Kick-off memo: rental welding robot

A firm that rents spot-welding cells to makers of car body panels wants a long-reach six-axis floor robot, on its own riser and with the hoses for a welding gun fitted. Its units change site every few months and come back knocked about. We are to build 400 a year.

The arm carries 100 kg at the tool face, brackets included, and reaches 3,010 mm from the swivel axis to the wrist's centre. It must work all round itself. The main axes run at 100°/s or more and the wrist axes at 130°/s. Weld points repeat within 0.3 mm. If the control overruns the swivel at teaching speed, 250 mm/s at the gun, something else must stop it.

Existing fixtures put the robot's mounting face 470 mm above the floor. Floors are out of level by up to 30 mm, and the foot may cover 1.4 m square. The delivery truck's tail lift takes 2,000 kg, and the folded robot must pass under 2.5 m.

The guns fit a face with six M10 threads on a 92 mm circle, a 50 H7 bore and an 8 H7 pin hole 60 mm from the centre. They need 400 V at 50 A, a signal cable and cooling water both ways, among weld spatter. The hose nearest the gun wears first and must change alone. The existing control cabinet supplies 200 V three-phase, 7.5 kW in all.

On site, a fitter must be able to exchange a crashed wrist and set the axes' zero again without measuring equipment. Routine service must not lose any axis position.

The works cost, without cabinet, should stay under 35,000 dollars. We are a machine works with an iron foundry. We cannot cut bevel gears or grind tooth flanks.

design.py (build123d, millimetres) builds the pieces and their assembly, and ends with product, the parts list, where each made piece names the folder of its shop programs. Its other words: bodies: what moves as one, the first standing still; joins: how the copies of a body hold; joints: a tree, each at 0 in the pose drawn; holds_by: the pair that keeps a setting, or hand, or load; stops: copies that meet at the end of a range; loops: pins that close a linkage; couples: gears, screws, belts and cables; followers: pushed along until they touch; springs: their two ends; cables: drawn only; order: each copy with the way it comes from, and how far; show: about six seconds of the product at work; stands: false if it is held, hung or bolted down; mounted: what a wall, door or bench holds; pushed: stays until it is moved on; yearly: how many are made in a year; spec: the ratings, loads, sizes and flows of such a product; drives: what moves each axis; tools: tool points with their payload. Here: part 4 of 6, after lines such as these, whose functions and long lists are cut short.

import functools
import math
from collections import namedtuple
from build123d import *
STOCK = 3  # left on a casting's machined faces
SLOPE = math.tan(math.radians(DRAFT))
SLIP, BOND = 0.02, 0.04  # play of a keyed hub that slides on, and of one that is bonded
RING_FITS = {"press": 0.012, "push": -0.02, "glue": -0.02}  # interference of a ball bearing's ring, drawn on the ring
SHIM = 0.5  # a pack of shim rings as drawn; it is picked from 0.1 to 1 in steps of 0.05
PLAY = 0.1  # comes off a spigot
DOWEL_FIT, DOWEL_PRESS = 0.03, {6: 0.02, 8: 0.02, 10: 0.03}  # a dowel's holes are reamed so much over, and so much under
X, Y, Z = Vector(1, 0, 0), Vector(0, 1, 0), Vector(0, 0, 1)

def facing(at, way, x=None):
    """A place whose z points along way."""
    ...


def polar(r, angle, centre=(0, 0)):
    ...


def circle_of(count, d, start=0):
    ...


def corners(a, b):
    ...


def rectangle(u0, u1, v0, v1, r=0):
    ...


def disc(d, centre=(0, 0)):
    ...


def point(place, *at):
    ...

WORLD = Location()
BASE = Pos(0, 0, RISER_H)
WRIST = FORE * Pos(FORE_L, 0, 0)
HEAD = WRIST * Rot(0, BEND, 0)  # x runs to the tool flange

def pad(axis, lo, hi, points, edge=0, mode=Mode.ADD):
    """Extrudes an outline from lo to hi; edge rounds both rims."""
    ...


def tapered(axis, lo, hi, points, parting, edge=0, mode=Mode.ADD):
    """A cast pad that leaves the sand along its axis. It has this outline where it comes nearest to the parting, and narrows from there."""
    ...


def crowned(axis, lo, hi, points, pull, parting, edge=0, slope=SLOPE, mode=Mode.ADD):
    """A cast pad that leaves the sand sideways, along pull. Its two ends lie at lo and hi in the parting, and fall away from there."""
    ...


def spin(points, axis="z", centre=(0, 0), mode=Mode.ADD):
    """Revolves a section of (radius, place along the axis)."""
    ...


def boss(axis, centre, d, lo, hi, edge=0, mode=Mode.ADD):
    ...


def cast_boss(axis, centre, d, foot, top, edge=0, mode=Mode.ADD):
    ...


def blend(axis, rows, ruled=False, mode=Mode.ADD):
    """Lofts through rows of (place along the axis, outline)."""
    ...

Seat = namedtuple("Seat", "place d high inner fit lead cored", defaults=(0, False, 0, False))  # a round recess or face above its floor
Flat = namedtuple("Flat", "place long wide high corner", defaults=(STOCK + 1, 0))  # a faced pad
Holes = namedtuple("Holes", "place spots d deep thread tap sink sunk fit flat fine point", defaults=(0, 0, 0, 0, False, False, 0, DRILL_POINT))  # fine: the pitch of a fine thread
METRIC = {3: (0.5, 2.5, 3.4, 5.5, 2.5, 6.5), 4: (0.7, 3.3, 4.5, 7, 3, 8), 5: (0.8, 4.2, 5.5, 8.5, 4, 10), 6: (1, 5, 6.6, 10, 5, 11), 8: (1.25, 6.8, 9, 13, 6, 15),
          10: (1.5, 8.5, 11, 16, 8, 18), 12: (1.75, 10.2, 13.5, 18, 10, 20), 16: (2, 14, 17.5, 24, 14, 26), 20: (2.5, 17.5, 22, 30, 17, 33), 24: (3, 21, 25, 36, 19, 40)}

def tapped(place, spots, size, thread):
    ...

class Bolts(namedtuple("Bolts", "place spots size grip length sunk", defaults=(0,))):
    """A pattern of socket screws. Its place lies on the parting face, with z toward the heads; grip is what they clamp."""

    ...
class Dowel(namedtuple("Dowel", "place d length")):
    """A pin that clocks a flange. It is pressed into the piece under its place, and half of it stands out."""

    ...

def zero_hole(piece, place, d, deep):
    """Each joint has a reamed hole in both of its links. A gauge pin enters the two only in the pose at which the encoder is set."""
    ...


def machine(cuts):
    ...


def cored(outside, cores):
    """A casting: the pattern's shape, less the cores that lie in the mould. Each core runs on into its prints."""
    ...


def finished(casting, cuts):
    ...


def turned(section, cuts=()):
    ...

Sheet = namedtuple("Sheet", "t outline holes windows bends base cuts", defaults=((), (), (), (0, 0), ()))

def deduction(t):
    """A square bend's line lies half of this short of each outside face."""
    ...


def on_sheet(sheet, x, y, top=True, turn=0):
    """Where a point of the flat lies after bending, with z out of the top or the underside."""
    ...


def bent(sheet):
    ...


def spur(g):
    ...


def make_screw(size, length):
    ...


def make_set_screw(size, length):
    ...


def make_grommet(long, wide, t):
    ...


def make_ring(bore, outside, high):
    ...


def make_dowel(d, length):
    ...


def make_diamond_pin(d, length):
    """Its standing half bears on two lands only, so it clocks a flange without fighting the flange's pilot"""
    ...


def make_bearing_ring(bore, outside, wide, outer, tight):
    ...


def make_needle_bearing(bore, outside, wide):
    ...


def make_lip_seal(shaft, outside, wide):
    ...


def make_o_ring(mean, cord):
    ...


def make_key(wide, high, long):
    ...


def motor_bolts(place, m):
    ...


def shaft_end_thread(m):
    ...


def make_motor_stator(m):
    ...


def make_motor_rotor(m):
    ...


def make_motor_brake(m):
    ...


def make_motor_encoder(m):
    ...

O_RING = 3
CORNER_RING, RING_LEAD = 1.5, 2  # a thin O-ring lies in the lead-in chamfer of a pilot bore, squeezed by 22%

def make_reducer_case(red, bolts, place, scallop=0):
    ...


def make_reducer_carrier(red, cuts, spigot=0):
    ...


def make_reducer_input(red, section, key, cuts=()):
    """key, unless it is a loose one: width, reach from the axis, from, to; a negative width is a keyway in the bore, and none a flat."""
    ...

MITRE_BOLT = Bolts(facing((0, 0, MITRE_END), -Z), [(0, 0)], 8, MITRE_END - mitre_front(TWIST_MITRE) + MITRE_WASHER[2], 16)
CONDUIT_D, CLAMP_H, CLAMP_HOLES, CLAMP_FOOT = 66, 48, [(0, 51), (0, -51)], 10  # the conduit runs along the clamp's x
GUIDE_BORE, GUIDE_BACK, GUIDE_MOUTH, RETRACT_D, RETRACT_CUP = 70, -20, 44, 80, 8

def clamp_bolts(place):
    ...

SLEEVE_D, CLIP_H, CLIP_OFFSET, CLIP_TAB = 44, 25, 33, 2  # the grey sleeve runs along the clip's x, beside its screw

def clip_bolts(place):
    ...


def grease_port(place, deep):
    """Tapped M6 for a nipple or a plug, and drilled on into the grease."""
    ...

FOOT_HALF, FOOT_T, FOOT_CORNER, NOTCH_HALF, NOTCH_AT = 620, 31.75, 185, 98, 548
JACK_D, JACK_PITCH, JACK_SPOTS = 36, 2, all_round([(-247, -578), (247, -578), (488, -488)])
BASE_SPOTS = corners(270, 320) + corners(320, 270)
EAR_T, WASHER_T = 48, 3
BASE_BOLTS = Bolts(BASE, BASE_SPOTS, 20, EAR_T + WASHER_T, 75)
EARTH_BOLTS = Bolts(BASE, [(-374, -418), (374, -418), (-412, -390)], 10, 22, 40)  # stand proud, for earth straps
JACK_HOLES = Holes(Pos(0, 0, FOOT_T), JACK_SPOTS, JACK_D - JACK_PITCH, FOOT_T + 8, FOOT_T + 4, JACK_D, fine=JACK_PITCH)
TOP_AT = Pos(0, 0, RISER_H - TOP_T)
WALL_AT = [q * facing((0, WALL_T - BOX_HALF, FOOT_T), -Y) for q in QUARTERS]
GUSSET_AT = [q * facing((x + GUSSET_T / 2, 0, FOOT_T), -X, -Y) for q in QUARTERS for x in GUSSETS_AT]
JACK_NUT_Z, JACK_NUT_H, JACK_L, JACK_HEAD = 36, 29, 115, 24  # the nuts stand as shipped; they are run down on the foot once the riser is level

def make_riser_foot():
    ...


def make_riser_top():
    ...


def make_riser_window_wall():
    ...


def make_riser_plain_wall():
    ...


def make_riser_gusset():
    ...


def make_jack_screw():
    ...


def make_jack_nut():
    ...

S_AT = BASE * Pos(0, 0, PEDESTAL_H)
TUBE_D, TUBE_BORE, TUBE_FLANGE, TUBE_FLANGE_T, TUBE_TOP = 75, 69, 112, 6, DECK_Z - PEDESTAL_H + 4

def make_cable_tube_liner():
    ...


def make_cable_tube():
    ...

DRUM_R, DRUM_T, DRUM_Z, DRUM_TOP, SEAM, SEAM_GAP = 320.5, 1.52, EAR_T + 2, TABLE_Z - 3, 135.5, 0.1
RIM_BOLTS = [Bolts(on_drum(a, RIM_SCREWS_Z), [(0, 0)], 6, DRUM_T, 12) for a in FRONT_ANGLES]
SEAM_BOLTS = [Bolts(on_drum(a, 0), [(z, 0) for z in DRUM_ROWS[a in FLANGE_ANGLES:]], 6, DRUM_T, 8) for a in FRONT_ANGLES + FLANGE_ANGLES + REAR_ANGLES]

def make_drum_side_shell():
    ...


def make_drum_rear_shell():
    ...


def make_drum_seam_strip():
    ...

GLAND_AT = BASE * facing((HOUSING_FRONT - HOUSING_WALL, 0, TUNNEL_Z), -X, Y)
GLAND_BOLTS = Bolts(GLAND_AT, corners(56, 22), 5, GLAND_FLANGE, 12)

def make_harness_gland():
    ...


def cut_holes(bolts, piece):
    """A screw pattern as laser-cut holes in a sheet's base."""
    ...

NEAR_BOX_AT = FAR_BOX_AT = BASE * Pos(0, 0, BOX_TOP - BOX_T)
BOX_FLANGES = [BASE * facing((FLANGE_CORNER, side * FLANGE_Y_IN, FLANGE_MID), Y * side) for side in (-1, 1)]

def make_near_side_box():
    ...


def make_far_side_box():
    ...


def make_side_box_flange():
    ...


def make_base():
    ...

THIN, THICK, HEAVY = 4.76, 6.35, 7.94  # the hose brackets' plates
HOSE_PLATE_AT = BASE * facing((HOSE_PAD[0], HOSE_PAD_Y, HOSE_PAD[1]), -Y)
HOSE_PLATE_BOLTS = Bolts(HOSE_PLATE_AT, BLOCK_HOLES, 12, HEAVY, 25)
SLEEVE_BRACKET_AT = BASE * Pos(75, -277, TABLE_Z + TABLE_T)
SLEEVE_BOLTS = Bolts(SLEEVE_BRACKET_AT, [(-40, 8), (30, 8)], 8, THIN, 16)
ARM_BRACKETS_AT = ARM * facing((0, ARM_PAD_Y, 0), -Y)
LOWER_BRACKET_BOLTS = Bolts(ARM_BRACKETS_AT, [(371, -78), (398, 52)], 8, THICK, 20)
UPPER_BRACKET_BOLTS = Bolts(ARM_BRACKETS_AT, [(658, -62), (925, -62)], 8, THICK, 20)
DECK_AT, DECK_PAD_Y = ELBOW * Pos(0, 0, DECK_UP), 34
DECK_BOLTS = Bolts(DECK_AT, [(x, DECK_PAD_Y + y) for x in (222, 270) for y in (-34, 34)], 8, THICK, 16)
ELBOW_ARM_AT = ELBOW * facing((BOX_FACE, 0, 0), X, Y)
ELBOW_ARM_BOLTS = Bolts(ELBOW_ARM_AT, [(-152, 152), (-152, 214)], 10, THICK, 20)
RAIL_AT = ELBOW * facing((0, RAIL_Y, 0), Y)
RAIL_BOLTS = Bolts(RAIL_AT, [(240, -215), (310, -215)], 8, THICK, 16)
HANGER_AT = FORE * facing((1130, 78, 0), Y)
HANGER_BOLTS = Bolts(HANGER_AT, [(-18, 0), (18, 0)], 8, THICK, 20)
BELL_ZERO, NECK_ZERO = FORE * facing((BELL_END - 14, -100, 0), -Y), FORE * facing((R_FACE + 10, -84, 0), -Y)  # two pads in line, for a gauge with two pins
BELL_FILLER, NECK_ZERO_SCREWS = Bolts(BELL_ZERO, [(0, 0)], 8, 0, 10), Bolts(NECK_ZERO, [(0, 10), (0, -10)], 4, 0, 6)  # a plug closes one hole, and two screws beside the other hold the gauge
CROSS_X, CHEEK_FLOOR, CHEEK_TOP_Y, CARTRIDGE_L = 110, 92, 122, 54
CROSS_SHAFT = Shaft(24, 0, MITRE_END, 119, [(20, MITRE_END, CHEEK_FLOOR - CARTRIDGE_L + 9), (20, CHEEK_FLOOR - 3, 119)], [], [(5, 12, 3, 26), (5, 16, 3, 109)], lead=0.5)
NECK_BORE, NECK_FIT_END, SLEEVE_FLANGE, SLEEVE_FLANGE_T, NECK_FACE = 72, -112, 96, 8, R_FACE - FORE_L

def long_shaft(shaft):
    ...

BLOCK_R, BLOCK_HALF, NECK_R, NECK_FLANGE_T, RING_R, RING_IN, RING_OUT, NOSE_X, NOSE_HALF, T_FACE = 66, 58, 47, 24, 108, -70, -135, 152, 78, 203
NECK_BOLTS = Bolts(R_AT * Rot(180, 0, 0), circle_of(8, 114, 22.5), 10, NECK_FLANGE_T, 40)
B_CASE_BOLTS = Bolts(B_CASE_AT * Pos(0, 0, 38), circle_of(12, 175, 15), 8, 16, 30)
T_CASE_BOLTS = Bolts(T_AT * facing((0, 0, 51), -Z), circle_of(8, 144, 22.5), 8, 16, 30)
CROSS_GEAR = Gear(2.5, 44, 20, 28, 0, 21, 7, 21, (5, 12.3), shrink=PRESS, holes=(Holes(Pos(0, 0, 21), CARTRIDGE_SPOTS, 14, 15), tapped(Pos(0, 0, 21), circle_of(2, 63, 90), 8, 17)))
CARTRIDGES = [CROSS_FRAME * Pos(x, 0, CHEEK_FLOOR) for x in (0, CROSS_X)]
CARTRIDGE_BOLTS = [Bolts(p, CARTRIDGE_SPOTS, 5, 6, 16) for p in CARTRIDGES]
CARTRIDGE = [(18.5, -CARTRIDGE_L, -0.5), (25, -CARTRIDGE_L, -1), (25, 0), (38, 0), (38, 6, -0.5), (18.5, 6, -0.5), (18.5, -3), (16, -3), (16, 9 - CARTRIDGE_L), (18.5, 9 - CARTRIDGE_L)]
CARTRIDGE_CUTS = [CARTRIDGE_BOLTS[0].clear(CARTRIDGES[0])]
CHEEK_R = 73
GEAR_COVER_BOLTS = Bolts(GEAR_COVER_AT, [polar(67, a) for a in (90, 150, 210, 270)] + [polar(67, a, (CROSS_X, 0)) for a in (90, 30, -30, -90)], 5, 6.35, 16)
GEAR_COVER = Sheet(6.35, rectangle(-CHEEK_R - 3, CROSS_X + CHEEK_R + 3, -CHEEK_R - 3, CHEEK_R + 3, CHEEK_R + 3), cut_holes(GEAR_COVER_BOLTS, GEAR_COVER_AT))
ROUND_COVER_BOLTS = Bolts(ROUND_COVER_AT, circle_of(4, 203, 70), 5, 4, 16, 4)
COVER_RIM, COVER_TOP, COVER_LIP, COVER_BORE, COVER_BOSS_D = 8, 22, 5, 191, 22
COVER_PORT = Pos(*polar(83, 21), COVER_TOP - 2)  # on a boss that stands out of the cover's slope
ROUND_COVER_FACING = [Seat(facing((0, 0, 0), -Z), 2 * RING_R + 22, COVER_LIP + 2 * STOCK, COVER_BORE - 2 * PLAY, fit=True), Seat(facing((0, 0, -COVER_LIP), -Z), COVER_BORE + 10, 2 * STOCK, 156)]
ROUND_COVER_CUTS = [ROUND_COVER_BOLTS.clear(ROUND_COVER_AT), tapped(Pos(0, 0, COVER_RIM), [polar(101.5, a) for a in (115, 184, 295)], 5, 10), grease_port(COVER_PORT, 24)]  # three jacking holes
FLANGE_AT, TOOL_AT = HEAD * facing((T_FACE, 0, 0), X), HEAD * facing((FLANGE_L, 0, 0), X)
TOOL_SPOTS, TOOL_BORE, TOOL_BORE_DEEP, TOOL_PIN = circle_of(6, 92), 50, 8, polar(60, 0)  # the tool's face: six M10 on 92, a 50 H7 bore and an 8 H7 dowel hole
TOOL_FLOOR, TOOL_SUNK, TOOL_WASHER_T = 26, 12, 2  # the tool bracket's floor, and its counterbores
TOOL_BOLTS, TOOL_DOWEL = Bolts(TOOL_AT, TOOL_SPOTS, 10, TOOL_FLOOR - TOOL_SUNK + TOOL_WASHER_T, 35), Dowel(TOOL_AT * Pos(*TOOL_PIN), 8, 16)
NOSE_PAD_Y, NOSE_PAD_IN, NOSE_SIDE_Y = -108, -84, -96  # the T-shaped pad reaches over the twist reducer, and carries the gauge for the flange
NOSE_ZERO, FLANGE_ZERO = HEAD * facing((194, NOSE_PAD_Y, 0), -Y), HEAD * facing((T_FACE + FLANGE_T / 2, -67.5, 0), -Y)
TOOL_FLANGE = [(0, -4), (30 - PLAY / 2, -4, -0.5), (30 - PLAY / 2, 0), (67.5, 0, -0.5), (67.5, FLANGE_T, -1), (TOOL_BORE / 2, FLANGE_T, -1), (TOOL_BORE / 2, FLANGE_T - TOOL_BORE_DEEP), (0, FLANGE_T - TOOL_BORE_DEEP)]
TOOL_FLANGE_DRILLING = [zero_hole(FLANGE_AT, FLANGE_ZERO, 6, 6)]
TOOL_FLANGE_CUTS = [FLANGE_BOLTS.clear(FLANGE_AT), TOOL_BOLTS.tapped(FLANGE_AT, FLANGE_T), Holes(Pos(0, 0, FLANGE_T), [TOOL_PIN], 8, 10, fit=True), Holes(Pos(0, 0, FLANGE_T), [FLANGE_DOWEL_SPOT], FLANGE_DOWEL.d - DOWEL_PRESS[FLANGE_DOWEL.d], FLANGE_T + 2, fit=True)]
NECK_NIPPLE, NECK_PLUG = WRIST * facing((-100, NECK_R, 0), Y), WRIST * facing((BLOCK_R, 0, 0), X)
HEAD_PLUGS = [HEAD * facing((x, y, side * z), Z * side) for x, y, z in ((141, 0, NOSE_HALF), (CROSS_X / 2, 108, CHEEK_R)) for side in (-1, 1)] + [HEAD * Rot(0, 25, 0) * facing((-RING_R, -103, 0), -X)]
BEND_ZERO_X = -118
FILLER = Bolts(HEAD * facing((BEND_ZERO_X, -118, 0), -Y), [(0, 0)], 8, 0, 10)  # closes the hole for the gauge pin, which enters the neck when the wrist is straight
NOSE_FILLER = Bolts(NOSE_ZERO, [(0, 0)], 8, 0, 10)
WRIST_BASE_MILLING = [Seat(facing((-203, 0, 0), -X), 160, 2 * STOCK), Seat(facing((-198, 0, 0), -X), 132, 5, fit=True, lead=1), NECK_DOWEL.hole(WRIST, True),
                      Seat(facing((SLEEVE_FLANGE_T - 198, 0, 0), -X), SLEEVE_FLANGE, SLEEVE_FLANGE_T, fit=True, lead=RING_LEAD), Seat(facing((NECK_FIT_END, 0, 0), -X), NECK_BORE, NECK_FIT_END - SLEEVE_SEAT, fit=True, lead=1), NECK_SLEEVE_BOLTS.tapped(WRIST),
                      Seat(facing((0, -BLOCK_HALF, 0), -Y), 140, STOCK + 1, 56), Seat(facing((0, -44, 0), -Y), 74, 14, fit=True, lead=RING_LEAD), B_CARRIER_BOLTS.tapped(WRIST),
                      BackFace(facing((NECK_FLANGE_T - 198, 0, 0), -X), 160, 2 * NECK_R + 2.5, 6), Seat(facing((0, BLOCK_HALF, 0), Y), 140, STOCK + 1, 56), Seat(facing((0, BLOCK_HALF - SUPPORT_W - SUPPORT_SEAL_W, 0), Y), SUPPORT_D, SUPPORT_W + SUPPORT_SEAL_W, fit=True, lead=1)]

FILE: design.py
WRIST_BASE_DRILLING = [Holes(facing((-206, 0, 0), -X), NECK_BOLTS.spots, 11, NECK_FLANGE_T + 9), tapped(WRIST.inverse() * NECK_NIPPLE, [(0, 0)], 6, 12), grease_port(WRIST.inverse() * NECK_PLUG, 28),
                       zero_hole(WRIST, NECK_ZERO, 6, 8), NECK_ZERO_SCREWS.tapped(WRIST), zero_hole(WORLD, facing((BEND_ZERO_X, -NECK_R - 3, 0), -Y), 6, 9)]
HEAD_MILLING = [Seat(facing((0, RING_OUT, 0), -Y), 2 * RING_R + 6, 2 * STOCK + 1, 170), Seat(facing((0, -96, 0), -Y), COVER_BORE, 39, fit=True, lead=RING_LEAD), Seat(facing((0, RING_IN + 1, 0), -Y), 160, 27, fit=True, lead=1), B_CASE_BOLTS.tapped(HEAD), ROUND_COVER_BOLTS.tapped(HEAD),
                Flat(facing((CROSS_X / 2, CHEEK_TOP_Y, 0), Y), CROSS_X + 2 * CHEEK_R + 6, 2 * CHEEK_R + 6, 2 * STOCK), GEAR_COVER_BOLTS.tapped(HEAD),
                *[cut for p, b, deep in zip(CARTRIDGES, CARTRIDGE_BOLTS, (29, CARTRIDGE_L + 2)) for cut in (Seat(HEAD.inverse() * p, 80, 2 * STOCK), Seat(HEAD.inverse() * p * Pos(0, 0, -deep), 50 + DOWEL_FIT, deep, fit=True, lead=RING_LEAD), b.tapped(HEAD))],
                Seat(facing((NOSE_X, 0, 0), X), 162, 2 * STOCK), Seat(facing((NOSE_X - 7, 0, 0), X), 100, 7, fit=True, lead=1), T_CASE_BOLTS.tapped(HEAD)]
HEAD_DRILLING = [FILLER.tapped(HEAD), zero_hole(HEAD, FILLER.place, 6, 38), NOSE_FILLER.tapped(HEAD), zero_hole(HEAD, NOSE_ZERO, 6, 26), *[grease_port(HEAD.inverse() * p, deep) for p, deep in zip(HEAD_PLUGS, (50, 50, 15, 15, 15))]]


@functools.cache
def wrist_base_casting():
    with BuildPart() as base:
        spin([(0, -203 - STOCK), (75, -203 - STOCK), (75, -198 + NECK_FLANGE_T + STOCK, 2), (NECK_R + 1, -198 + NECK_FLANGE_T + STOCK, 4), (NECK_R, -120), (NECK_R, 0), (0, 0)], "x")
        crowned("y", -84 - 10 * SLOPE, -66, [(-197, -17, 5), (-179, -17, 5), (-178.5, 0), (-179, 17, 5), (-197, 17, 5), (-197.5, 0)], "z", 0)
        crowned("y", -NECK_R - 3, -NECK_R + 8, disc(26, (BEND_ZERO_X, 0)), "z", 0)
        boss("y", (0, 0), 2 * BLOCK_R, -BLOCK_HALF - STOCK, BLOCK_HALF + STOCK)
        spin([(0, -210), (33, -210), (33, NECK_FIT_END - 4), (38.5, NECK_FIT_END), (38.5, 0), (0, 0)], "x", mode=Mode.SUBTRACT)
        spin([(0, -70), (34, -70), (34, -46), (41, -42, 3), (41, 28, 6), (32, 35), (32, 70), (0, 70)], "y", mode=Mode.SUBTRACT)
    return base.part


def make_wrist_base():
    return finished(wrist_base_casting(), WRIST_BASE_DRILLING + WRIST_BASE_MILLING)


@functools.cache
def wrist_head_outside():
    face = NOSE_X + STOCK
    with BuildPart() as head:  # parted through all three axes
        crowned("y", RING_OUT - STOCK - RING_R * SLOPE, RING_IN, disc(2 * RING_R), "z", 0, 4)
        bar = [(134, 47, 2), (162, 47, 3), (163, 14, 6), (207, 13, 4)]
        crowned("y", NOSE_PAD_Y, NOSE_PAD_IN, [(133, 0), *bar, (207.5, 0), *[(x, -z, r) for x, z, r in bar[::-1]]], "z", 0)
        crowned("y", NOSE_SIDE_Y - 6, NOSE_PAD_IN - 2, [(139, -64, 2), (NOSE_X - 3, -64, 2), (NOSE_X - 1.5, 0), (NOSE_X - 3, 64, 2), (139, 64, 2), (137.5, 0)], "z", 0)
        crowned("y", NOSE_SIDE_Y, RING_IN - 1, [(20, -104), (100, -NOSE_HALF + 2, 60), (NOSE_X - 2, -NOSE_HALF + 2, 6), (NOSE_X - 0.5, 0), (NOSE_X - 2, NOSE_HALF - 2, 6), (100, NOSE_HALF - 2, 60), (20, 104)], "z", 0)
        crowned("y", -118, -84, [(-96, -34), (-128, -14, 8), (-128.5, 0), (-128, 14, 8), (-96, 34)], "z", 0, 3)  # the boss for the gauge pin
        crowned("y", -92, CHEEK_FLOOR - 6, [(76, -12, 12), (131, -NOSE_HALF, 5), (face, -NOSE_HALF, 2), (face + 1.5, 0), (face, NOSE_HALF, 2), (131, NOSE_HALF, 5), (76, 12, 12), (75.5, 0)], "z", 0)
        crowned("y", BLOCK_HALF + 6, CHEEK_FLOOR - 4, [(-66, -66, 66), (140, -66, 5), (140, 66, 5), (-66, 66, 66)], "z", 0, 3)
        crowned("y", CHEEK_FLOOR - 10, CHEEK_TOP_Y + STOCK + CHEEK_R * SLOPE, rectangle(-CHEEK_R, CROSS_X + CHEEK_R, -CHEEK_R, CHEEK_R, CHEEK_R), "z", 0)
    return head.part


@functools.cache
def wrist_head_cores():
    with BuildPart() as ring:  # for the bend reducer
        crowned("y", RING_OUT - 65, -96 - STOCK, disc(COVER_BORE - 2 * STOCK), "z", 0)
        crowned("y", -110, RING_IN + 1, disc(160 - 2 * STOCK), "z", 0)
    with BuildPart() as gears:  # the cross gears' pocket, both cartridges' bores and the nose's
        crowned("y", CHEEK_FLOOR + STOCK, CHEEK_TOP_Y + 45, rectangle(-61, CROSS_X + 61, -61, 61, 61), "z", 0)
        crowned("y", BLOCK_HALF - 18, CHEEK_TOP_Y, disc(44), "z", 0)
        spin([(0, -62), (26, -62, 10), (26, 35), (22, 38), (22, CHEEK_TOP_Y), (0, CHEEK_TOP_Y)], "y", (CROSS_X, 0))
        crowned("x", CROSS_X, NOSE_X + 50, disc(60), "z", 0)
    return {"ring": ring.part, "gears": gears.part}


@functools.cache
def wrist_head_casting():
    return cored(wrist_head_outside(), wrist_head_cores())


def make_wrist_head():
    return finished(wrist_head_casting(), HEAD_DRILLING + HEAD_MILLING)


def make_cross_shaft():
    return finished(long_shaft(CROSS_SHAFT), [MITRE_BOLT.tapped(WORLD)])


def make_cross_gear():
    return spur(CROSS_GEAR)


def make_bearing_cartridge():
    return turned(CARTRIDGE, CARTRIDGE_CUTS)


def make_gear_cover():
    return bent(GEAR_COVER)


@functools.cache
def round_cover_casting():
    low, spigot = -COVER_LIP - STOCK, COVER_BORE / 2 + STOCK
    with BuildPart() as cover:  # parted at the rim's underside
        spin([(0, COVER_TOP - 6), (68, COVER_TOP - 6), (82, 3), (83, low), (spigot - 0.5, low), (spigot, -STOCK), (RING_R, -STOCK), (RING_R - 0.3, COVER_RIM, -1.5), (89, COVER_RIM), (74, COVER_TOP), (0, COVER_TOP)])
        cast_boss("z", tuple(COVER_PORT.position)[:2], COVER_BOSS_D, COVER_RIM - 1, COVER_PORT.position.Z, 2)
    return cover.part


def make_round_cover():
    return finished(round_cover_casting(), ROUND_COVER_FACING + ROUND_COVER_CUTS)


def make_tool_flange():
    return turned(TOOL_FLANGE, TOOL_FLANGE_CUTS + TOOL_FLANGE_DRILLING)


# ---------------------------------------------------------------- hose package
THIN_D, THICK_D, HEAVY_D = deduction(THIN), deduction(THICK), deduction(HEAVY)


def with_clamp(sheet, place, x, y, top=True, turn=0):
    """A bracket with the two tapped holes of a conduit clamp, and that clamp's place."""
    seat = place * on_sheet(sheet, x, y, top, turn)
    return sheet._replace(cuts=[*sheet.cuts, clamp_bolts(seat).tapped(place, sheet.t)]), seat


def with_clip(sheet, place, x, y, turn):
    """The same for a clip on the bracket's back, which holds the grey sleeve."""
    seat = place * on_sheet(sheet, x, y, False, turn)
    return sheet._replace(cuts=[*sheet.cuts, clip_bolts(seat).tapped(place, sheet.t)]), seat


STRIP_BOLTS = Bolts(HOSE_PLATE_AT, [(u, v) for v in (-38, -92) for u in (48, 107)], 8, HEAVY, 16)
PLATE_LINE = -31 + HEAVY_D / 2
HOSE_PLATE, CLAMP_A = with_clamp(Sheet(HEAVY, [(-61, 17, 5), (-61, -19, 3), (-10, -25, 3), (-10, -40), (PLATE_LINE - 62, -40, 4), (PLATE_LINE - 62, -162, 4), (7, -162, 4), (7, -22, 4), (33, -22, 4), (33, -111, 4), (125, -111, 4), (125, -19, 4), (65, -19, 4), (65, 17, 5)],
                                       cut_holes(HOSE_PLATE_BOLTS, HOSE_PLATE_AT) + cut_holes(STRIP_BOLTS, HOSE_PLATE_AT), bends=[((PLATE_LINE, -162), (PLATE_LINE, -40), -90)], base=(25, 1)), HOSE_PLATE_AT, PLATE_LINE - 40, -101)
HOSE_STRIP_AT = HOSE_PLATE_AT * Pos(0, 0, -HEAVY)
HOSE_STRIP, CLAMP_B = with_clamp(Sheet(HEAVY, [(35, -105, 4), (280, -93, 20), (286, -129, 4), (352, -123, 4), (332, 3, 4), (270, -3, 4), (266, -37, 20), (35, -27, 4)], base=(225, -69), cuts=[STRIP_BOLTS.tapped(HOSE_STRIP_AT, HEAVY)]), HOSE_STRIP_AT, 308, -63, turn=20)
HOSE_STRIP, CLIP_A = with_clip(HOSE_STRIP, HOSE_STRIP_AT, 324, -61, 190)
SLEEVE_LINE = -13 + THIN_D / 2
SLEEVE_BRACKET = Sheet(THIN, [(-62, 17, 4), (-62, SLEEVE_LINE - 62, 8), (40, SLEEVE_LINE - 92, 8), (76, SLEEVE_LINE - 56, 8), (62, SLEEVE_LINE - 14), (62, 17, 4)], bends=[((62, SLEEVE_LINE), (-62, SLEEVE_LINE), 90)], base=(0, 5),
                       cuts=[SLEEVE_BOLTS.clear(SLEEVE_BRACKET_AT)])

# Each of the arm's brackets is a welded bridge: a foot plate, two posts of box section, and a top plate that lifts the conduit over the grey sleeve.
POST_HIGH, POST_SPAN, POST_BESIDE, CONDUIT_Z = 50, 124, 46, 34
BRIDGE_POST = (50, 25, 3, 4.5, POST_HIGH)  # its two sides, wall, corner and length
POST_SPOTS = [(POST_BESIDE, side * POST_SPAN / 2) for side in (1, -1)]  # from the clamp
BRIDGE_PLATE = Sheet(THICK, rectangle(-20, POST_BESIDE + 30, -80, 80, 5), base=(20, 0), cuts=[clamp_bolts(Pos(0, 0, THICK)).tapped(WORLD, THICK)])


def arm_bracket(bolts, outline, middle, side, clip):
    """The foot plate, with a vent under each post, and the places of the posts, the top plate, the clip and the clamp. side: the way from the clamp to the posts."""
    bridge, seat = ARM_BRACKETS_AT * Pos(middle, CONDUIT_Z, THICK), ARM_BRACKETS_AT * Pos(clip[0], clip[1] - CLIP_OFFSET, THICK) * Rot(0, 0, 180)
    vents = [(middle + side * u, CONDUIT_Z + v, 8) for u, v in POST_SPOTS]
    foot = Sheet(THICK, outline, cut_holes(bolts, ARM_BRACKETS_AT) + vents, base=(middle, -30), cuts=[clip_bolts(seat).tapped(ARM_BRACKETS_AT, THICK)])
    return foot, [bridge * Pos(side * u, v) for u, v in POST_SPOTS], bridge * Pos(0, 0, POST_HIGH) * Rot(0, 0, 90 - 90 * side), seat, bridge * Pos(0, 0, POST_HIGH + THICK)


LOWER_BRACKET, LOWER_POSTS, LOWER_BRIDGE, CLIP_B, CLAMP_C = arm_bracket(LOWER_BRACKET_BOLTS, [(272, -66, 3), (354, -66, 3), (354, -92, 3), (388, -92, 3), (388, -44, 8), (412, -36, 5), (412, 66, 5), (354, 66, 5), (354, 116, 3), (272, 116, 3)], 358, -1, (398, 8))
UPPER_BRACKET, UPPER_POSTS, UPPER_BRIDGE, CLIP_C, CLAMP_D = arm_bracket(UPPER_BRACKET_BOLTS, [(640, -76, 5), (940, -76, 5), (940, -30, 8), (926, -16, 8), (926, 116, 5), (858, 116, 5), (858, 12, 8), (640, 12, 5)], 846, 1, (796, 26))
ELBOW_LINE = -354 + THICK_D / 2
ELBOW_ARM, CLAMP_E = with_clamp(Sheet(THICK, [(-132, 130, 6), (-132, 238, 6), *[(ELBOW_LINE - back, z, 8) for back, z in ((24, 238), (40, 204), (170, 158), (229, 184), (279, 176), (315, 152), (251, 36), (150, 92), (24, 130))]],
                                      cut_holes(ELBOW_ARM_BOLTS, ELBOW_ARM_AT), bends=[((ELBOW_LINE, 130), (ELBOW_LINE, 238), -90)], base=(-200, 180)), ELBOW_ARM_AT, ELBOW_LINE - 261, 108, turn=29)
ELBOW_ARM, CLIP_D = with_clip(ELBOW_ARM, ELBOW_ARM_AT, ELBOW_LINE - 201, 107, 35)
# The terminal box is a length of box section, welded between a front plate and a back plate. The welding power is joined in it, and the gun's signals in a coupling
# behind the plate's tall end, so that the hose to the tool can be changed alone. It stands askew, with its glands toward the conduit.
TERMINAL_WIDE, TERMINAL_HIGH, TERMINAL_DEEP, TERMINAL_WALL, TERMINAL_R, TERMINAL_LAND, TERMINAL_BACK_T, TERMINAL_COVER_T = 100, 120, 80, 3, 6, 5, 3.04, 1.52
TERMINAL_BOX = (TERMINAL_WIDE, TERMINAL_HIGH, TERMINAL_WALL, TERMINAL_R, TERMINAL_DEEP)
TERMINAL_FLOOR = DECK_AT * Pos(358, 75, THICK) * Rot(0, 0, 25)
TERMINAL_COVER_AT = TERMINAL_FLOOR * facing((0, 0, TERMINAL_HIGH / 2), -Y)
TERMINAL_AT = TERMINAL_COVER_AT * Pos(0, 0, -THIN)
TERMINAL_BOX_AT = TERMINAL_AT * Pos(0, 0, -TERMINAL_DEEP)
TERMINAL_BACK_AT = TERMINAL_BOX_AT * Pos(0, 0, -TERMINAL_BACK_T)
TERMINAL_BOLTS = Bolts(TERMINAL_FLOOR, [(-24, 24), (16, 24)], 8, TERMINAL_WALL, 10)
TERMINAL_COVER_BOLTS = Bolts(TERMINAL_COVER_AT, [(u, v) for u in (-42, 0, 42) for v in (-50, 0, 50) if u or v], 4, TERMINAL_COVER_T, 6)
POLES, POLE_HALF, POLE_UP, BLOCK_FOOT = (-14, 0, 14), 16, 20, 4
BLOCK_BOLTS = Bolts(TERMINAL_BOX_AT, [(-27, 0), (27, 0)], 4, BLOCK_FOOT, 8)
WELD_CABLE, CORE, GLAND_THREAD, GLAND_THREAD_L, GLAND_OUT, GLAND_FLATS = 16, 6, 25, 9, 28, 30
GLANDS = [TERMINAL_BOX_AT * facing((-TERMINAL_WIDE / 2, side * 35, POLE_UP + 2), -X) for side in (1, -1)]
COUPLING_AT, COUPLING_HOOD, COUPLING_ENTRY, COUPLING_UP = TERMINAL_AT * facing((-86, 54, 0), -Z, -X) * Rot(0, 0, 28), 62, 32, 20
COUPLING_BOLTS = Bolts(COUPLING_AT, corners(17, 17), 4, 3, 8)
TERMINAL_EDGE, TERMINAL_TOP = TERMINAL_WIDE / 2 + TERMINAL_LAND, TERMINAL_HIGH / 2 + TERMINAL_LAND
TERMINAL_BRACKET = Sheet(THIN, [(-98, -TERMINAL_HIGH / 2, 2), (TERMINAL_EDGE, -TERMINAL_HIGH / 2, 2), (TERMINAL_EDGE, TERMINAL_TOP, 5), (-36, TERMINAL_TOP, 3), (-42, 94, 6), (-114, 94, 6), (-114, 30, 20)], windows=[rectangle(-34, 34, -42, 42, 6)], base=(-80, 0),
                         cuts=[b.tapped(TERMINAL_AT, THIN) for b in (TERMINAL_COVER_BOLTS, COUPLING_BOLTS)])
TERMINAL_BACK = Sheet(TERMINAL_BACK_T, rectangle(-TERMINAL_EDGE, TERMINAL_EDGE, -TERMINAL_HIGH / 2, TERMINAL_TOP, 3), cuts=[BLOCK_BOLTS.tapped(TERMINAL_BACK_AT, TERMINAL_BACK_T)])
TERMINAL_BOX_CUTS = [Holes(TERMINAL_BOX_AT.inverse() * TERMINAL_FLOOR * Rot(180, 0, 0), [(u, -v) for u, v in TERMINAL_BOLTS.spots], METRIC[8][2], TERMINAL_WALL + 1),
                     *[Holes(TERMINAL_BOX_AT.inverse() * p, [(0, 0)], GLAND_THREAD + 0.5, TERMINAL_WALL + 1) for p in GLANDS]]
TERMINAL_COVER = Sheet(TERMINAL_COVER_T, rectangle(-50, 50, -58, 58, 4), cut_holes(TERMINAL_COVER_BOLTS, TERMINAL_COVER_AT))
MANIFOLD_AT = DECK_AT * Pos(336, -50, THICK) * Rot(0, 0, 90)
WATER_WAYS, WATER_ENDS, WATER_BORE, MANIFOLD_H = [(14, 16), (-14, 16)], (-44, 34), 9, 28
MANIFOLD_BOLTS = Bolts(MANIFOLD_AT, [(-36, 0), (36, 0)], 6, MANIFOLD_H, 35)
DECK_LINE = -122 + THICK_D / 2
DECK = Sheet(THICK, [(-86, -20, 12), (40, -94, 30), (266, -94), (266, DECK_LINE - 72, 10), (346, DECK_LINE - 88, 20), (364, DECK_LINE - 104, 10), (406, DECK_LINE - 104, 10), (406, -94), (420, -94, 8), (380, 122, 10), (20, 112, 30), (-86, 60, 12)], cut_holes(DECK_BOLTS, DECK_AT), bends=[((406, DECK_LINE), (266, DECK_LINE), -90)], base=(100, 0),
             cuts=[TERMINAL_BOLTS.tapped(DECK_AT, THICK), MANIFOLD_BOLTS.tapped(DECK_AT, THICK)])
DECK, CLAMP_F = with_clamp(DECK, DECK_AT, 338, DECK_LINE - 54, turn=48)
DECK, CLAMP_G = with_clamp(DECK, DECK_AT, 120, 40)
RAIL, GUIDE_A = with_clamp(Sheet(THICK, [(220, -195, 8), (220, -262, 8), (440, -290, 20), (464, -336, 8), (508, -356, 8), (560, -238, 8), (510, -214, 20), (330, -195, 20)], cut_holes(RAIL_BOLTS, RAIL_AT), base=(300, -230)), RAIL_AT, 510, -286, turn=-24)
HANGER, GUIDE_B = with_clamp(Sheet(THICK, [(-32, -18, 8), (16, -18, 10), (42, -62, 8), (86, -62, 8), (86, 62, 8), (42, 62, 8), (16, 18, 10), (-32, 18, 8)], cut_holes(HANGER_BOLTS, HANGER_AT), base=(50, 0)), HANGER_AT, 64, 0)
# The conduit slides in both guides on the forearm. A spring behind the first draws it back by a collar, and lets 470 more run out of the loop under the elbow.
RETRACT_R, RETRACT_DOWN, RETRACT_LEG, RETRACT_BACK = 120, 66, 200, 90  # from the guide: an arc, a straight leg, and an arc the other way
RETRACT_L = math.radians(RETRACT_DOWN + RETRACT_BACK) * RETRACT_R + RETRACT_LEG + 4 * RETRACT_CUP
RETRACT_WIRE, RETRACT_COILS, RETRACT_FREE, CONDUIT_COLLAR_L = 4, 14, 670, 24


def on_retractor(s):
    """The conduit's middle, so far behind the spring's seat in the first guide, with z pointing on."""
    place = Pos(GUIDE_BACK + RETRACT_CUP, 0, CLAMP_H) * Rot(0, 0, 180)
    for long, hand in ((2 * RETRACT_CUP, 0), (math.radians(RETRACT_DOWN) * RETRACT_R, -1), (RETRACT_LEG, 0), (math.radians(RETRACT_BACK) * RETRACT_R, 1), (math.inf, 0)):
        run, s = min(s, long), s - min(s, long)
        place *= Pos(0, hand * RETRACT_R) * Rot(0, 0, hand * math.degrees(run / RETRACT_R)) * Pos(0, -hand * RETRACT_R) if hand else Pos(run, 0)
    return place * facing((0, 0, 0), X)


def make_retractor_spring():
    steps, turn = 16 * (RETRACT_COILS + 2), 16
    pitches = [min(k, steps - k, 1.5 * turn) for k in range(steps + 1)]  # the end coils close
    rise = lambda k: RETRACT_WIRE / 2 + (RETRACT_L - RETRACT_WIRE) * (sum(pitches[:k]) + pitches[k] / 2) / sum(pitches)
    coil = Edge.make_spline([point(on_retractor(rise(k)), *polar((RETRACT_D - RETRACT_WIRE) / 2, 360 * k / turn)) for k in range(steps + 1)])
    with BuildPart() as spring:
        sweep(Face(Wire.make_circle(RETRACT_WIRE / 2, Plane(coil @ 0, z_dir=coil % 0))), coil, is_frenet=True)
    return spring.part


def make_conduit_collar():
    return turned([(CONDUIT_D / 2, 0), (RETRACT_D / 2, 0), (RETRACT_D / 2, -RETRACT_CUP), (44, -RETRACT_CUP), (44, CONDUIT_COLLAR_L, 2), (CONDUIT_D / 2, CONDUIT_COLLAR_L)])


# The tool bracket is a solid casting that carries the tool: a floor, two legs and a back wall with a notch for the conduit. A pilot and a dowel locate it on the flange.
# The end plate is screwed and dowelled on the legs, and repeats the flange's face.
TOOL_LEGS, TOOL_HALF, TOOL_BACK_WALL, TOOL_LEG_H, TOOL_SHOULDER = (-92, -60, 78, 112), 84, 18, 134, 24  # the legs' faces, across the flange
END_T, END_STOCK, END_CLAMP_X, END_SUNK, CONDUIT_NOTCH = 16, 19.05, 10, 9, CONDUIT_D + 10
END_AT, LEG_MIDDLES = TOOL_AT * Pos(0, 0, TOOL_LEG_H), [(TOOL_LEGS[0] + TOOL_LEGS[1]) / 2, (TOOL_LEGS[2] + TOOL_LEGS[3]) / 2]
END_BOLTS = Bolts(END_AT, [(x, y) for x in LEG_MIDDLES for y in (-62, 0, 62)], 8, END_T - END_SUNK, 25, END_SUNK)
END_DOWELS = [Dowel(END_AT * Pos(x, y), 8, 16) for x, y in zip(LEG_MIDDLES, (-31, 31))]
TOOL_BRACKET_MILLING = [Seat(facing((0, 0, 0), -Z), 146, STOCK + 1), Seat(facing((0, 0, TOOL_FLOOR + 2), -Z), TOOL_BORE, TOOL_FLOOR + 2, fit=True, lead=0.5), Holes(facing((0, 0, 0), -Z), TOOL_SPOTS, METRIC[10][2], TOOL_FLOOR + 1),
                        TOOL_DOWEL.hole(TOOL_AT, True)._replace(d=TOOL_DOWEL.d - DOWEL_PRESS[TOOL_DOWEL.d]),  # the dowel is tight in the bracket
                        Flat(Pos(END_CLAMP_X, 0, TOOL_LEG_H), 216, 180), Holes(Pos(0, 0, TOOL_FLOOR), TOOL_SPOTS, 22, TOOL_SUNK, flat=True), END_BOLTS.tapped(TOOL_AT), *[pin.hole(TOOL_AT) for pin in END_DOWELS]]
TOOL_PILOT = rectangle(19, (TOOL_BORE - SLIP) / 2, -TOOL_BORE_DEEP, 7, -0.5)
TOOL_END = Sheet(END_STOCK, rectangle(TOOL_LEGS[0] + 2, TOOL_LEGS[3] - 2, 2 - TOOL_HALF, TOOL_HALF - 2, 8), [(0, 0, TOOL_BORE - 4)], base=(0, 60))
CLAMP_J = END_AT * on_sheet(TOOL_END, END_CLAMP_X, 58, False, 90)
TOOL_END_MILLING = [Flat(Pos(END_CLAMP_X, 0, END_T), 216, 184), Seat(Pos(0, 0, -1), TOOL_BORE, END_T + 1, fit=True, lead=1), tapped(Pos(0, 0, END_T), TOOL_SPOTS, 10, END_T + 4), Holes(Pos(0, 0, END_T), [TOOL_PIN], 8, 10, fit=True),
                    END_BOLTS.clear(END_AT)._replace(deep=END_T + 1), *[Holes(END_AT.inverse() * pin.place * Pos(0, 0, END_T), [(0, 0)], pin.d + DOWEL_FIT, END_T + 2, fit=True) for pin in END_DOWELS]]
TOOL_END_DRILLING = [clamp_bolts(CLAMP_J).tapped(END_AT)]


def make_turret_hose_plate():
    return bent(HOSE_PLATE)


def make_turret_hose_strip():
    return bent(HOSE_STRIP)


def make_sleeve_bracket():
    return bent(SLEEVE_BRACKET)


def make_lower_hose_bracket():
    return bent(LOWER_BRACKET)


def make_upper_hose_bracket():
    return bent(UPPER_BRACKET)


def box_section(wide, high, wall, r, long, cuts=()):
    with BuildPart() as tube:
        for less, mode in ((0, Mode.ADD), (wall, Mode.SUBTRACT)):
            pad("z", 0, long, rectangle(less - wide / 2, wide / 2 - less, less - high / 2, high / 2 - less, r - less), mode=mode)
        machine(cuts)
    return tube.part


def make_bridge_post():
    return box_section(*BRIDGE_POST)


def make_bridge_plate():
    return bent(BRIDGE_PLATE)


def make_elbow_hose_arm():
    return bent(ELBOW_ARM)


def make_elbow_deck():
    return bent(DECK)


def make_terminal_bracket():
    return bent(TERMINAL_BRACKET)


def make_terminal_box():
    return box_section(*TERMINAL_BOX, TERMINAL_BOX_CUTS)


def make_terminal_back():
    return bent(TERMINAL_BACK)


def make_terminal_cover():
    return bent(TERMINAL_COVER)


def make_terminal_block():
    with BuildPart() as block:
        pad("z", 0, BLOCK_FOOT, rectangle(-32, 32, -10, 10, 4))
        pad("x", -22, 22, [(-POLE_HALF, 0), (POLE_HALF, 0), (POLE_HALF, 38, -5), (-POLE_HALF, 38, -5)])
        for pole in POLES:  # a mouth and a clamping screw at each end of each pole
            for side in (1, -1):
                boss("y", (pole, POLE_UP), CORE + 1, *sorted((side * (POLE_HALF - 3), side * POLE_HALF)), mode=Mode.SUBTRACT)
                boss("z", (pole, side * 6), 7, 33, 38, mode=Mode.SUBTRACT)
        machine([BLOCK_BOLTS.clear(TERMINAL_BOX_AT)])
    return block.part


def make_cable_gland():
    with BuildPart() as gland:
        spin([(0, -GLAND_THREAD_L), (GLAND_THREAD / 2, -GLAND_THREAD_L, -0.6), (GLAND_THREAD / 2, 20), (13.5, 20), (13.5, GLAND_OUT, 4), (0, GLAND_OUT)])
        for lo, hi in ((0, 5), (9, 20)):
            pad("z", lo, hi, circle_of(6, GLAND_FLATS / math.cos(math.pi / 6)))
        boss("z", (0, 0), WELD_CABLE, -GLAND_THREAD_L, GLAND_OUT, mode=Mode.SUBTRACT)
    return gland.part


def make_gland_nut():
    with BuildPart() as nut:
        pad("z", 0, 4, circle_of(6, GLAND_FLATS / math.cos(math.pi / 6)))
        boss("z", (0, 0), GLAND_THREAD, 0, 4, mode=Mode.SUBTRACT)
    return nut.part


def make_signal_coupling():
    with BuildPart() as housing:  # the plug is on +x, and the housing's own entry on -y
        pad("z", 0, COUPLING_BOLTS.grip, rectangle(-22, 22, -22, 22, 5))
        pad("z", COUPLING_BOLTS.grip, 33, rectangle(-13, 13, -13, 13, 4))
        spin([(0, 0), (11, 0), (11, 22), (13.5, 22, -1), (13.5, 38, -1), (11, 38), (11, 52), (8, 54), (8, COUPLING_HOOD, 2), (0, COUPLING_HOOD)], "x", (0, COUPLING_UP))
        boss("y", (0, COUPLING_UP), 17, -COUPLING_ENTRY, 0, 2)
        machine([COUPLING_BOLTS.clear(COUPLING_AT)])
    return housing.part


def make_far_hose_rail():
    return bent(RAIL)


def make_forearm_hose_hanger():
    return bent(HANGER)


@functools.cache
def tool_bracket_casting():
    top, outline = TOOL_LEG_H + STOCK, rectangle(TOOL_LEGS[0], TOOL_LEGS[3], -TOOL_HALF, TOOL_HALF, 8)
    with BuildPart() as bracket:  # parted at the shoulders
        blend("z", [(2, rectangle(-74, 88, 4 - TOOL_HALF, TOOL_HALF - 4, 8)), (TOOL_SHOULDER, outline)], True)
        cast_boss("z", (0, 0), 138, 2, -STOCK)
        tapered("z", TOOL_SHOULDER, top, outline, TOOL_SHOULDER)
        drafted = lambda half, low: [(-half - (top - low) * SLOPE, top), (-half, low), (half, low), (half + (top - low) * SLOPE, top)]
        tapered("z", TOOL_FLOOR, top, rectangle(TOOL_LEGS[1] - 2, TOOL_LEGS[2] + 2, TOOL_BACK_WALL - TOOL_HALF, TOOL_HALF + 20, 8), top, mode=Mode.SUBTRACT)
        notch = [(END_CLAMP_X + u, z, 0.45 * CONDUIT_NOTCH * (z < top)) for u, z in drafted(CONDUIT_NOTCH / 2, TOOL_LEG_H - CLAMP_H - CONDUIT_NOTCH / 2)]
        pad("y", -TOOL_HALF - 1, 0, notch, mode=Mode.SUBTRACT)
        for end in (-STOCK, TOOL_FLOOR):
            cast_boss("z", (0, 0), TOOL_BORE - 2 * STOCK, end, TOOL_SHOULDER, mode=Mode.SUBTRACT)
    return bracket.part


def make_tool_hose_bracket():
    return finished(tool_bracket_casting(), TOOL_BRACKET_MILLING)


def make_tool_end_plate():
    return finished(bent(TOOL_END), TOOL_END_MILLING + TOOL_END_DRILLING)


def make_tool_pilot():
    return turned(TOOL_PILOT)


def make_manifold():
    with BuildPart() as block:  # cooling water out and back, G3/8
        pad("z", 0, MANIFOLD_H, rectangle(-44, 44, -13, 13, 3))
        for way in WATER_WAYS:
            pad("y", -30, 22, [polar(11, 60 * k, way) for k in range(6)])
            boss("y", way, 14, *WATER_ENDS)
            boss("y", way, WATER_BORE, *WATER_ENDS, mode=Mode.SUBTRACT)
        machine([MANIFOLD_BOLTS.clear(MANIFOLD_AT)])
    return block.part


# ---------------------------------------------------------------- list of pieces: the shape of each, its copies' places and the bodies that carry them
BLUE, BLACK = "#1a62be paint", "black paint"
IRON, PLATE, SHEET, GEAR_STEEL = "ductile iron", "structural steel S355", "mild steel S235", "case-hardening steel 16MnCr5"
Piece = namedtuple("Piece", "shape places bodies entry")
PIECES, JOINS = {}, []


def listed(name, shape, places, bodies, entry):
    places = places if isinstance(places, list) else [places]
    PIECES[name] = Piece(shape, places, bodies if isinstance(bodies, list) else [bodies] * len(places), entry)


def threads(cuts):
    return [{"male": False, "d": c.tap, "pitch": c.fine or METRIC[c.tap][0], "from": point(c.place, *s), "to": point(c.place, *s, -c.thread)} for c in cuts if isinstance(c, Holes) and c.tap for s in c.spots]


def made(name, shape, places, bodies, material, finish, **more):
    listed(name, shape, places, bodies, {"folder": name.lower().replace(" ", "_"), "material": material, "finish": finish, **more})


def bought(name, shape, places, bodies, sold_as, material, finish, grams, **more):
    listed(name, shape, places, bodies, {"bought": sold_as, "material": material, "finish": finish, "grams": grams, **more})


def screws(name, bolts, bodies, finish="blackened steel"):
    bolts = [bolts] if isinstance(bolts, Bolts) else bolts
    size, length = bolts[0].size, bolts[0].length
    bodies = [body for b, body in zip(bolts, bodies) for _ in b.spots] if isinstance(bodies, list) else bodies
    listed(name, lambda: make_screw(size, length), [seat for b in bolts for seat in b.seats()], bodies, {"bought": f"ISO4762 M{size}x{length}", "finish": finish})


def copies(*names):
    """Every copy of these pieces; a name with a number is that one copy."""
    return [c for n in names for c in ([f"{n}-{k + 1}" for k in range(len(PIECES[n].places))] if n in PIECES else [n])]


def place_of(copy):
    name, _, number = copy.rpartition("-")
    return PIECES[name].places[int(number) - 1]


def join(how, *pairs):
    JOINS.extend([a, b, how] for a, b in pairs)


def corner_ring(name, d, places, body):
    """places: the mouths of bores of this diameter, with z pointing out."""
    mean = d + 0.8 * CORNER_RING
    bought(name, lambda: make_o_ring(mean, CORNER_RING), [p * Pos(0, 0, -0.4 * CORNER_RING) for p in places], body, f"O-ring {d:.0f} x {CORNER_RING}, NBR", "rubber NBR", "black rubber", round(0.007 * mean, 1))


def set_screws(name, size, places, bodies, finish="blackened steel"):
    listed(name, functools.partial(make_set_screw, *size), places, bodies, {"bought": f"ISO4026 M{size[0]}x{size[1]}", "finish": finish})


def grommet(name, long, wide, t, place, body, wall):
    bought(name, functools.partial(make_grommet, long, wide, t), place, body, f"split rubber grommet for a {long:g} x {wide:g} hole, {t:g} mm wall", "rubber EPDM", "black rubber", round(0.007 * (long + wide) * (t + 10) / 2))
    join("press", (f"{name}-1", wall))


def motor(axis, m, place, rotor_place, body, rating, kilograms, finish="zinc steel"):
    sold_as = f"AC servo motor 200 V {rating}, 4000 rpm at most, with 24 V holding brake and absolute encoder ({axis.lower()} axis)"
    for part, shape, at, on, material, look, share in (("stator", make_motor_stator, place, body, "aluminium", "black paint", 0.56), ("rotor", make_motor_rotor, rotor_place, f"{axis.lower()} rotor", "steel", "bright steel", 0.26),
                                                       ("brake", make_motor_brake, place, body, "steel", "black paint", 0.15), ("encoder", make_motor_encoder, place, body, "aluminium", "black plastic", 0.03)):
        bought(f"{axis} motor {part}", functools.partial(shape, m), at, on, sold_as, material, look, round(1000 * kilograms * share), **({"threads": threads([shaft_end_thread(m)])} if part == "rotor" else {}))
    screws(f"{axis} motor screw", motor_bolts(place, m), body, finish)
    corner_ring(f"{axis} motor O-ring", m.pilot, [place * Rot(180, 0, 0)], body)


def reducer(axis, red, size, ratio, grams, case, carrier, shaft):
    """case: place, body, screws, depth of their scallops; carrier: place, body, holes, spigot; shaft: place, body, section, key, and any holes."""
    sold_as = f"two-stage cycloidal reducer with main bearings, {size} N m, {ratio} to 1 ({axis.lower()} axis)"
    bought(f"{axis} reducer case", lambda: make_reducer_case(red, case[2], case[0], case[3]), case[0], case[1], sold_as, "steel", BLUE, grams[0])
    bought(f"{axis} reducer carrier", lambda: make_reducer_carrier(red, carrier[2], carrier[3]), carrier[0], carrier[1], sold_as, "steel", "bright steel", grams[1], threads=threads(carrier[2]))
    bought(f"{axis} reducer input", lambda: make_reducer_input(red, *shaft[2:]), shaft[0], shaft[1], sold_as, "steel", "bright steel", grams[2], threads=threads(sum(shaft[4:], [])))
    mean = red.seal[1] - 0.8 * O_RING
    bought(f"{axis} reducer O-ring", lambda: make_o_ring(mean, O_RING), case[0] * Pos(0, 0, red.seal[0]), case[1], f"O-ring {mean - O_RING:.0f} x {O_RING}, NBR", "rubber NBR", "black rubber", round(0.027 * mean))
    screws(f"{axis} case screw", case[2], case[1], BLUE if axis in ("Roll", "Twist") else "blackened steel")


def bearing(name, code, size, grams, places, shafts, housings):
    """shafts, housings: the copy and the body that each ring sits on, and its fit. One ring only is pressed, which takes 0.01 of the bearing's C3 clearance."""
    for ring, outer, seats, share in (("inner", False, shafts, 0.35), ("outer", True, housings, 0.65)):
        bought(f"{name} {ring} ring", functools.partial(make_bearing_ring, *size, outer, RING_FITS[seats[0][2]]), places, [body for _, body, _ in seats],
               f"deep groove ball bearing {code}-2RS C3, {size[0]} x {size[1]} x {size[2]}", "bearing steel 100Cr6", "bright steel", round(grams * share))
        JOINS.extend([f"{name} {ring} ring-{k + 1}", copy, fit] for k, (copy, _, fit) in enumerate(seats) if fit != "push")


def shims(name, bore, outside, places, bodies):
    bought(name, functools.partial(make_ring, bore + PLAY, outside, SHIM), places, bodies, f"shim rings DIN 988, {bore} x {outside}, picked to a pack of about {SHIM}", "spring steel", "bright steel", round(0.006 * (outside**2 - bore**2) * SHIM, 1))


def end_screw(name, size, length, seat, body):
    screws(name, Bolts(seat, [(0, 0)], size, 0, length), body)


def needles(name, size, grams, places, housing, body, seals=""):
    bought(name, functools.partial(make_needle_bearing, *size), places, body, f"{'sealed ' * bool(seals)}drawn cup needle bearing HK{size[0]}{size[2]}{seals}, {size[0]} x {size[1]} x {size[2]}", "bearing steel 100Cr6", "bright steel", grams)
    join("press", *[(c, housing) for c in copies(name)])


def thrust_washer(name, size, places, body):
    bought(name, functools.partial(make_ring, *size), places, body, f"thrust washer ISO 6525, {size[0]} x {size[1]} x {size[2]}, steel-backed bronze and PTFE", "bronze", "bronze", round(0.006 * (size[1] ** 2 - size[0] ** 2) * size[2]))


def lip_seal(name, size, place, housing, body):
    bought(name, functools.partial(make_lip_seal, *size), place, body, f"rotary shaft seal {size[0]} x {size[1]} x {size[2]}, type A, nbr", "rubber NBR", "black rubber", round(0.001 * (size[1] ** 2 - size[0] ** 2) * size[2]))
    join("press", *[(c, housing) for c in copies(name)])


def dowels(name, pins, bodies, pressed_into, diamond=False):
    d, length = pins[0][1:]
    shape, sold_as = (make_diamond_pin, "diamond locating pin") if diamond else (make_dowel, "dowel pin ISO 8734")
    bought(name, functools.partial(shape, d, length), [p.seat() for p in pins], bodies, f"{sold_as}, {d} m6 x {length}, hardened", "steel", "bright steel", round(0.006 * d * d * length, 1))
    join("press", *zip(copies(name), copies(*pressed_into)))


def key(name, size, places, bodies, form="A"):
    bought(name, functools.partial(make_key, *size), places, bodies, f"parallel key DIN6885 {form} {size[0]} x {size[1]} x {size[2]}, steel C45", "steel C45", "bright steel", round(0.0075 * math.prod(size), 1))


# Every screw in a joint, gear or cover goes in with thread locker, which also seals its thread
# riser
made("Riser foot", make_riser_foot, WORLD, "base", PLATE, BLUE, threads=threads([JACK_HOLES._replace(thread=FOOT_T)]))
made("Riser top", make_riser_top, TOP_AT, "base", PLATE, "#80796e steel")
made("Riser window wall", make_riser_window_wall, WALL_AT[0::2], "base", PLATE, BLUE)
made("Riser plain wall", make_riser_plain_wall, WALL_AT[1::2], "base", PLATE, BLUE)
made("Riser gusset", make_riser_gusset, GUSSET_AT, "base", PLATE, BLUE)
RISER_WALLS = ["Riser window wall-1", "Riser plain wall-1", "Riser window wall-2", "Riser plain wall-2"]
join("weld", *[(c, plate) for c in RISER_WALLS + copies("Riser gusset") for plate in ("Riser foot-1", "Riser top-1")], *[(c, RISER_WALLS[k // 4]) for k, c in enumerate(copies("Riser gusset")) if k % 4 in (1, 2) or k // 4 % 2 == 0], *zip(RISER_WALLS, RISER_WALLS[1:] + RISER_WALLS[:1]))  # MAG fillets
bought("Jack screw", make_jack_screw, [Pos(*s) for s in JACK_SPOTS], "base", "hollow levelling screw M36x2 x 115", "steel", "blackened steel", 850, threads=[{"male": True, "d": JACK_D, "pitch": JACK_PITCH, "from": [0, 0, 0], "to": [0, 0, JACK_L]}])
bought("Jack nut", make_jack_nut, [Pos(*s, JACK_NUT_Z + FOOT_T) for s in JACK_SPOTS], "base", "hexagon nut ISO 8673 M36x2", "steel", "blackened steel", 370, threads=[{"male": False, "d": JACK_D, "pitch": JACK_PITCH, "from": [0, 0, 0], "to": [0, 0, JACK_NUT_H]}])
screws("Earth screw", EARTH_BOLTS, "base")
# base
made("Base", make_base, BASE, "base", IRON, BLUE)
screws("Base screw", BASE_BOLTS, "base")
listed("Base washer", lambda: make_ring(21, 37, WASHER_T), [BASE * Pos(*s, EAR_T) for s in BASE_SPOTS], "base", {"bought": "ISO7089 M20", "finish": "zinc steel"})
made("Cable tube", make_cable_tube, S_AT, "base", "steel C45", "bright steel")

corner_ring("Cable tube O-ring", TUBE_FLANGE, [S_AT], "base")
made("Cable tube liner", make_cable_tube_liner, [S_AT * facing((0, 0, -TUBE_FLANGE_T), -Z), S_AT * Pos(0, 0, TUBE_TOP)], "base", "acetal (POM)", "white plastic")
join("press", *[(c, "Cable tube-1") for c in copies("Cable tube liner")])
bought("Harness gland", make_harness_gland, GLAND_AT, "base", "split cable entry frame with a rubber insert that grips twelve leads", "PA6-GF30", "black plastic", 160)
screws("Harness gland screw", GLAND_BOLTS, "base", "zinc steel")
made("Drum side shell", make_drum_side_shell, [BASE * Rot(0, 0, s * SEAM / 2) for s in (1, -1)], "base", SHEET, BLACK)
made("Drum rear shell", make_drum_rear_shell, BASE * Rot(0, 0, 180), "base", SHEET, BLACK)
made("Drum seam strip", make_drum_seam_strip, [BASE * Rot(0, 0, a) for a in (0, SEAM, -SEAM)], "base", SHEET, BLACK)
screws("Drum rim screw", RIM_BOLTS, "base", "zinc steel")
screws("Drum seam screw", SEAM_BOLTS, "base", "zinc steel")
made("Near side box", make_near_side_box, NEAR_BOX_AT, "base", SHEET, BLACK)
made("Far side box", make_far_side_box, FAR_BOX_AT, "base", SHEET, BLACK)
made("Side box flange", make_side_box_flange, BOX_FLANGES, "base", SHEET, BLACK)
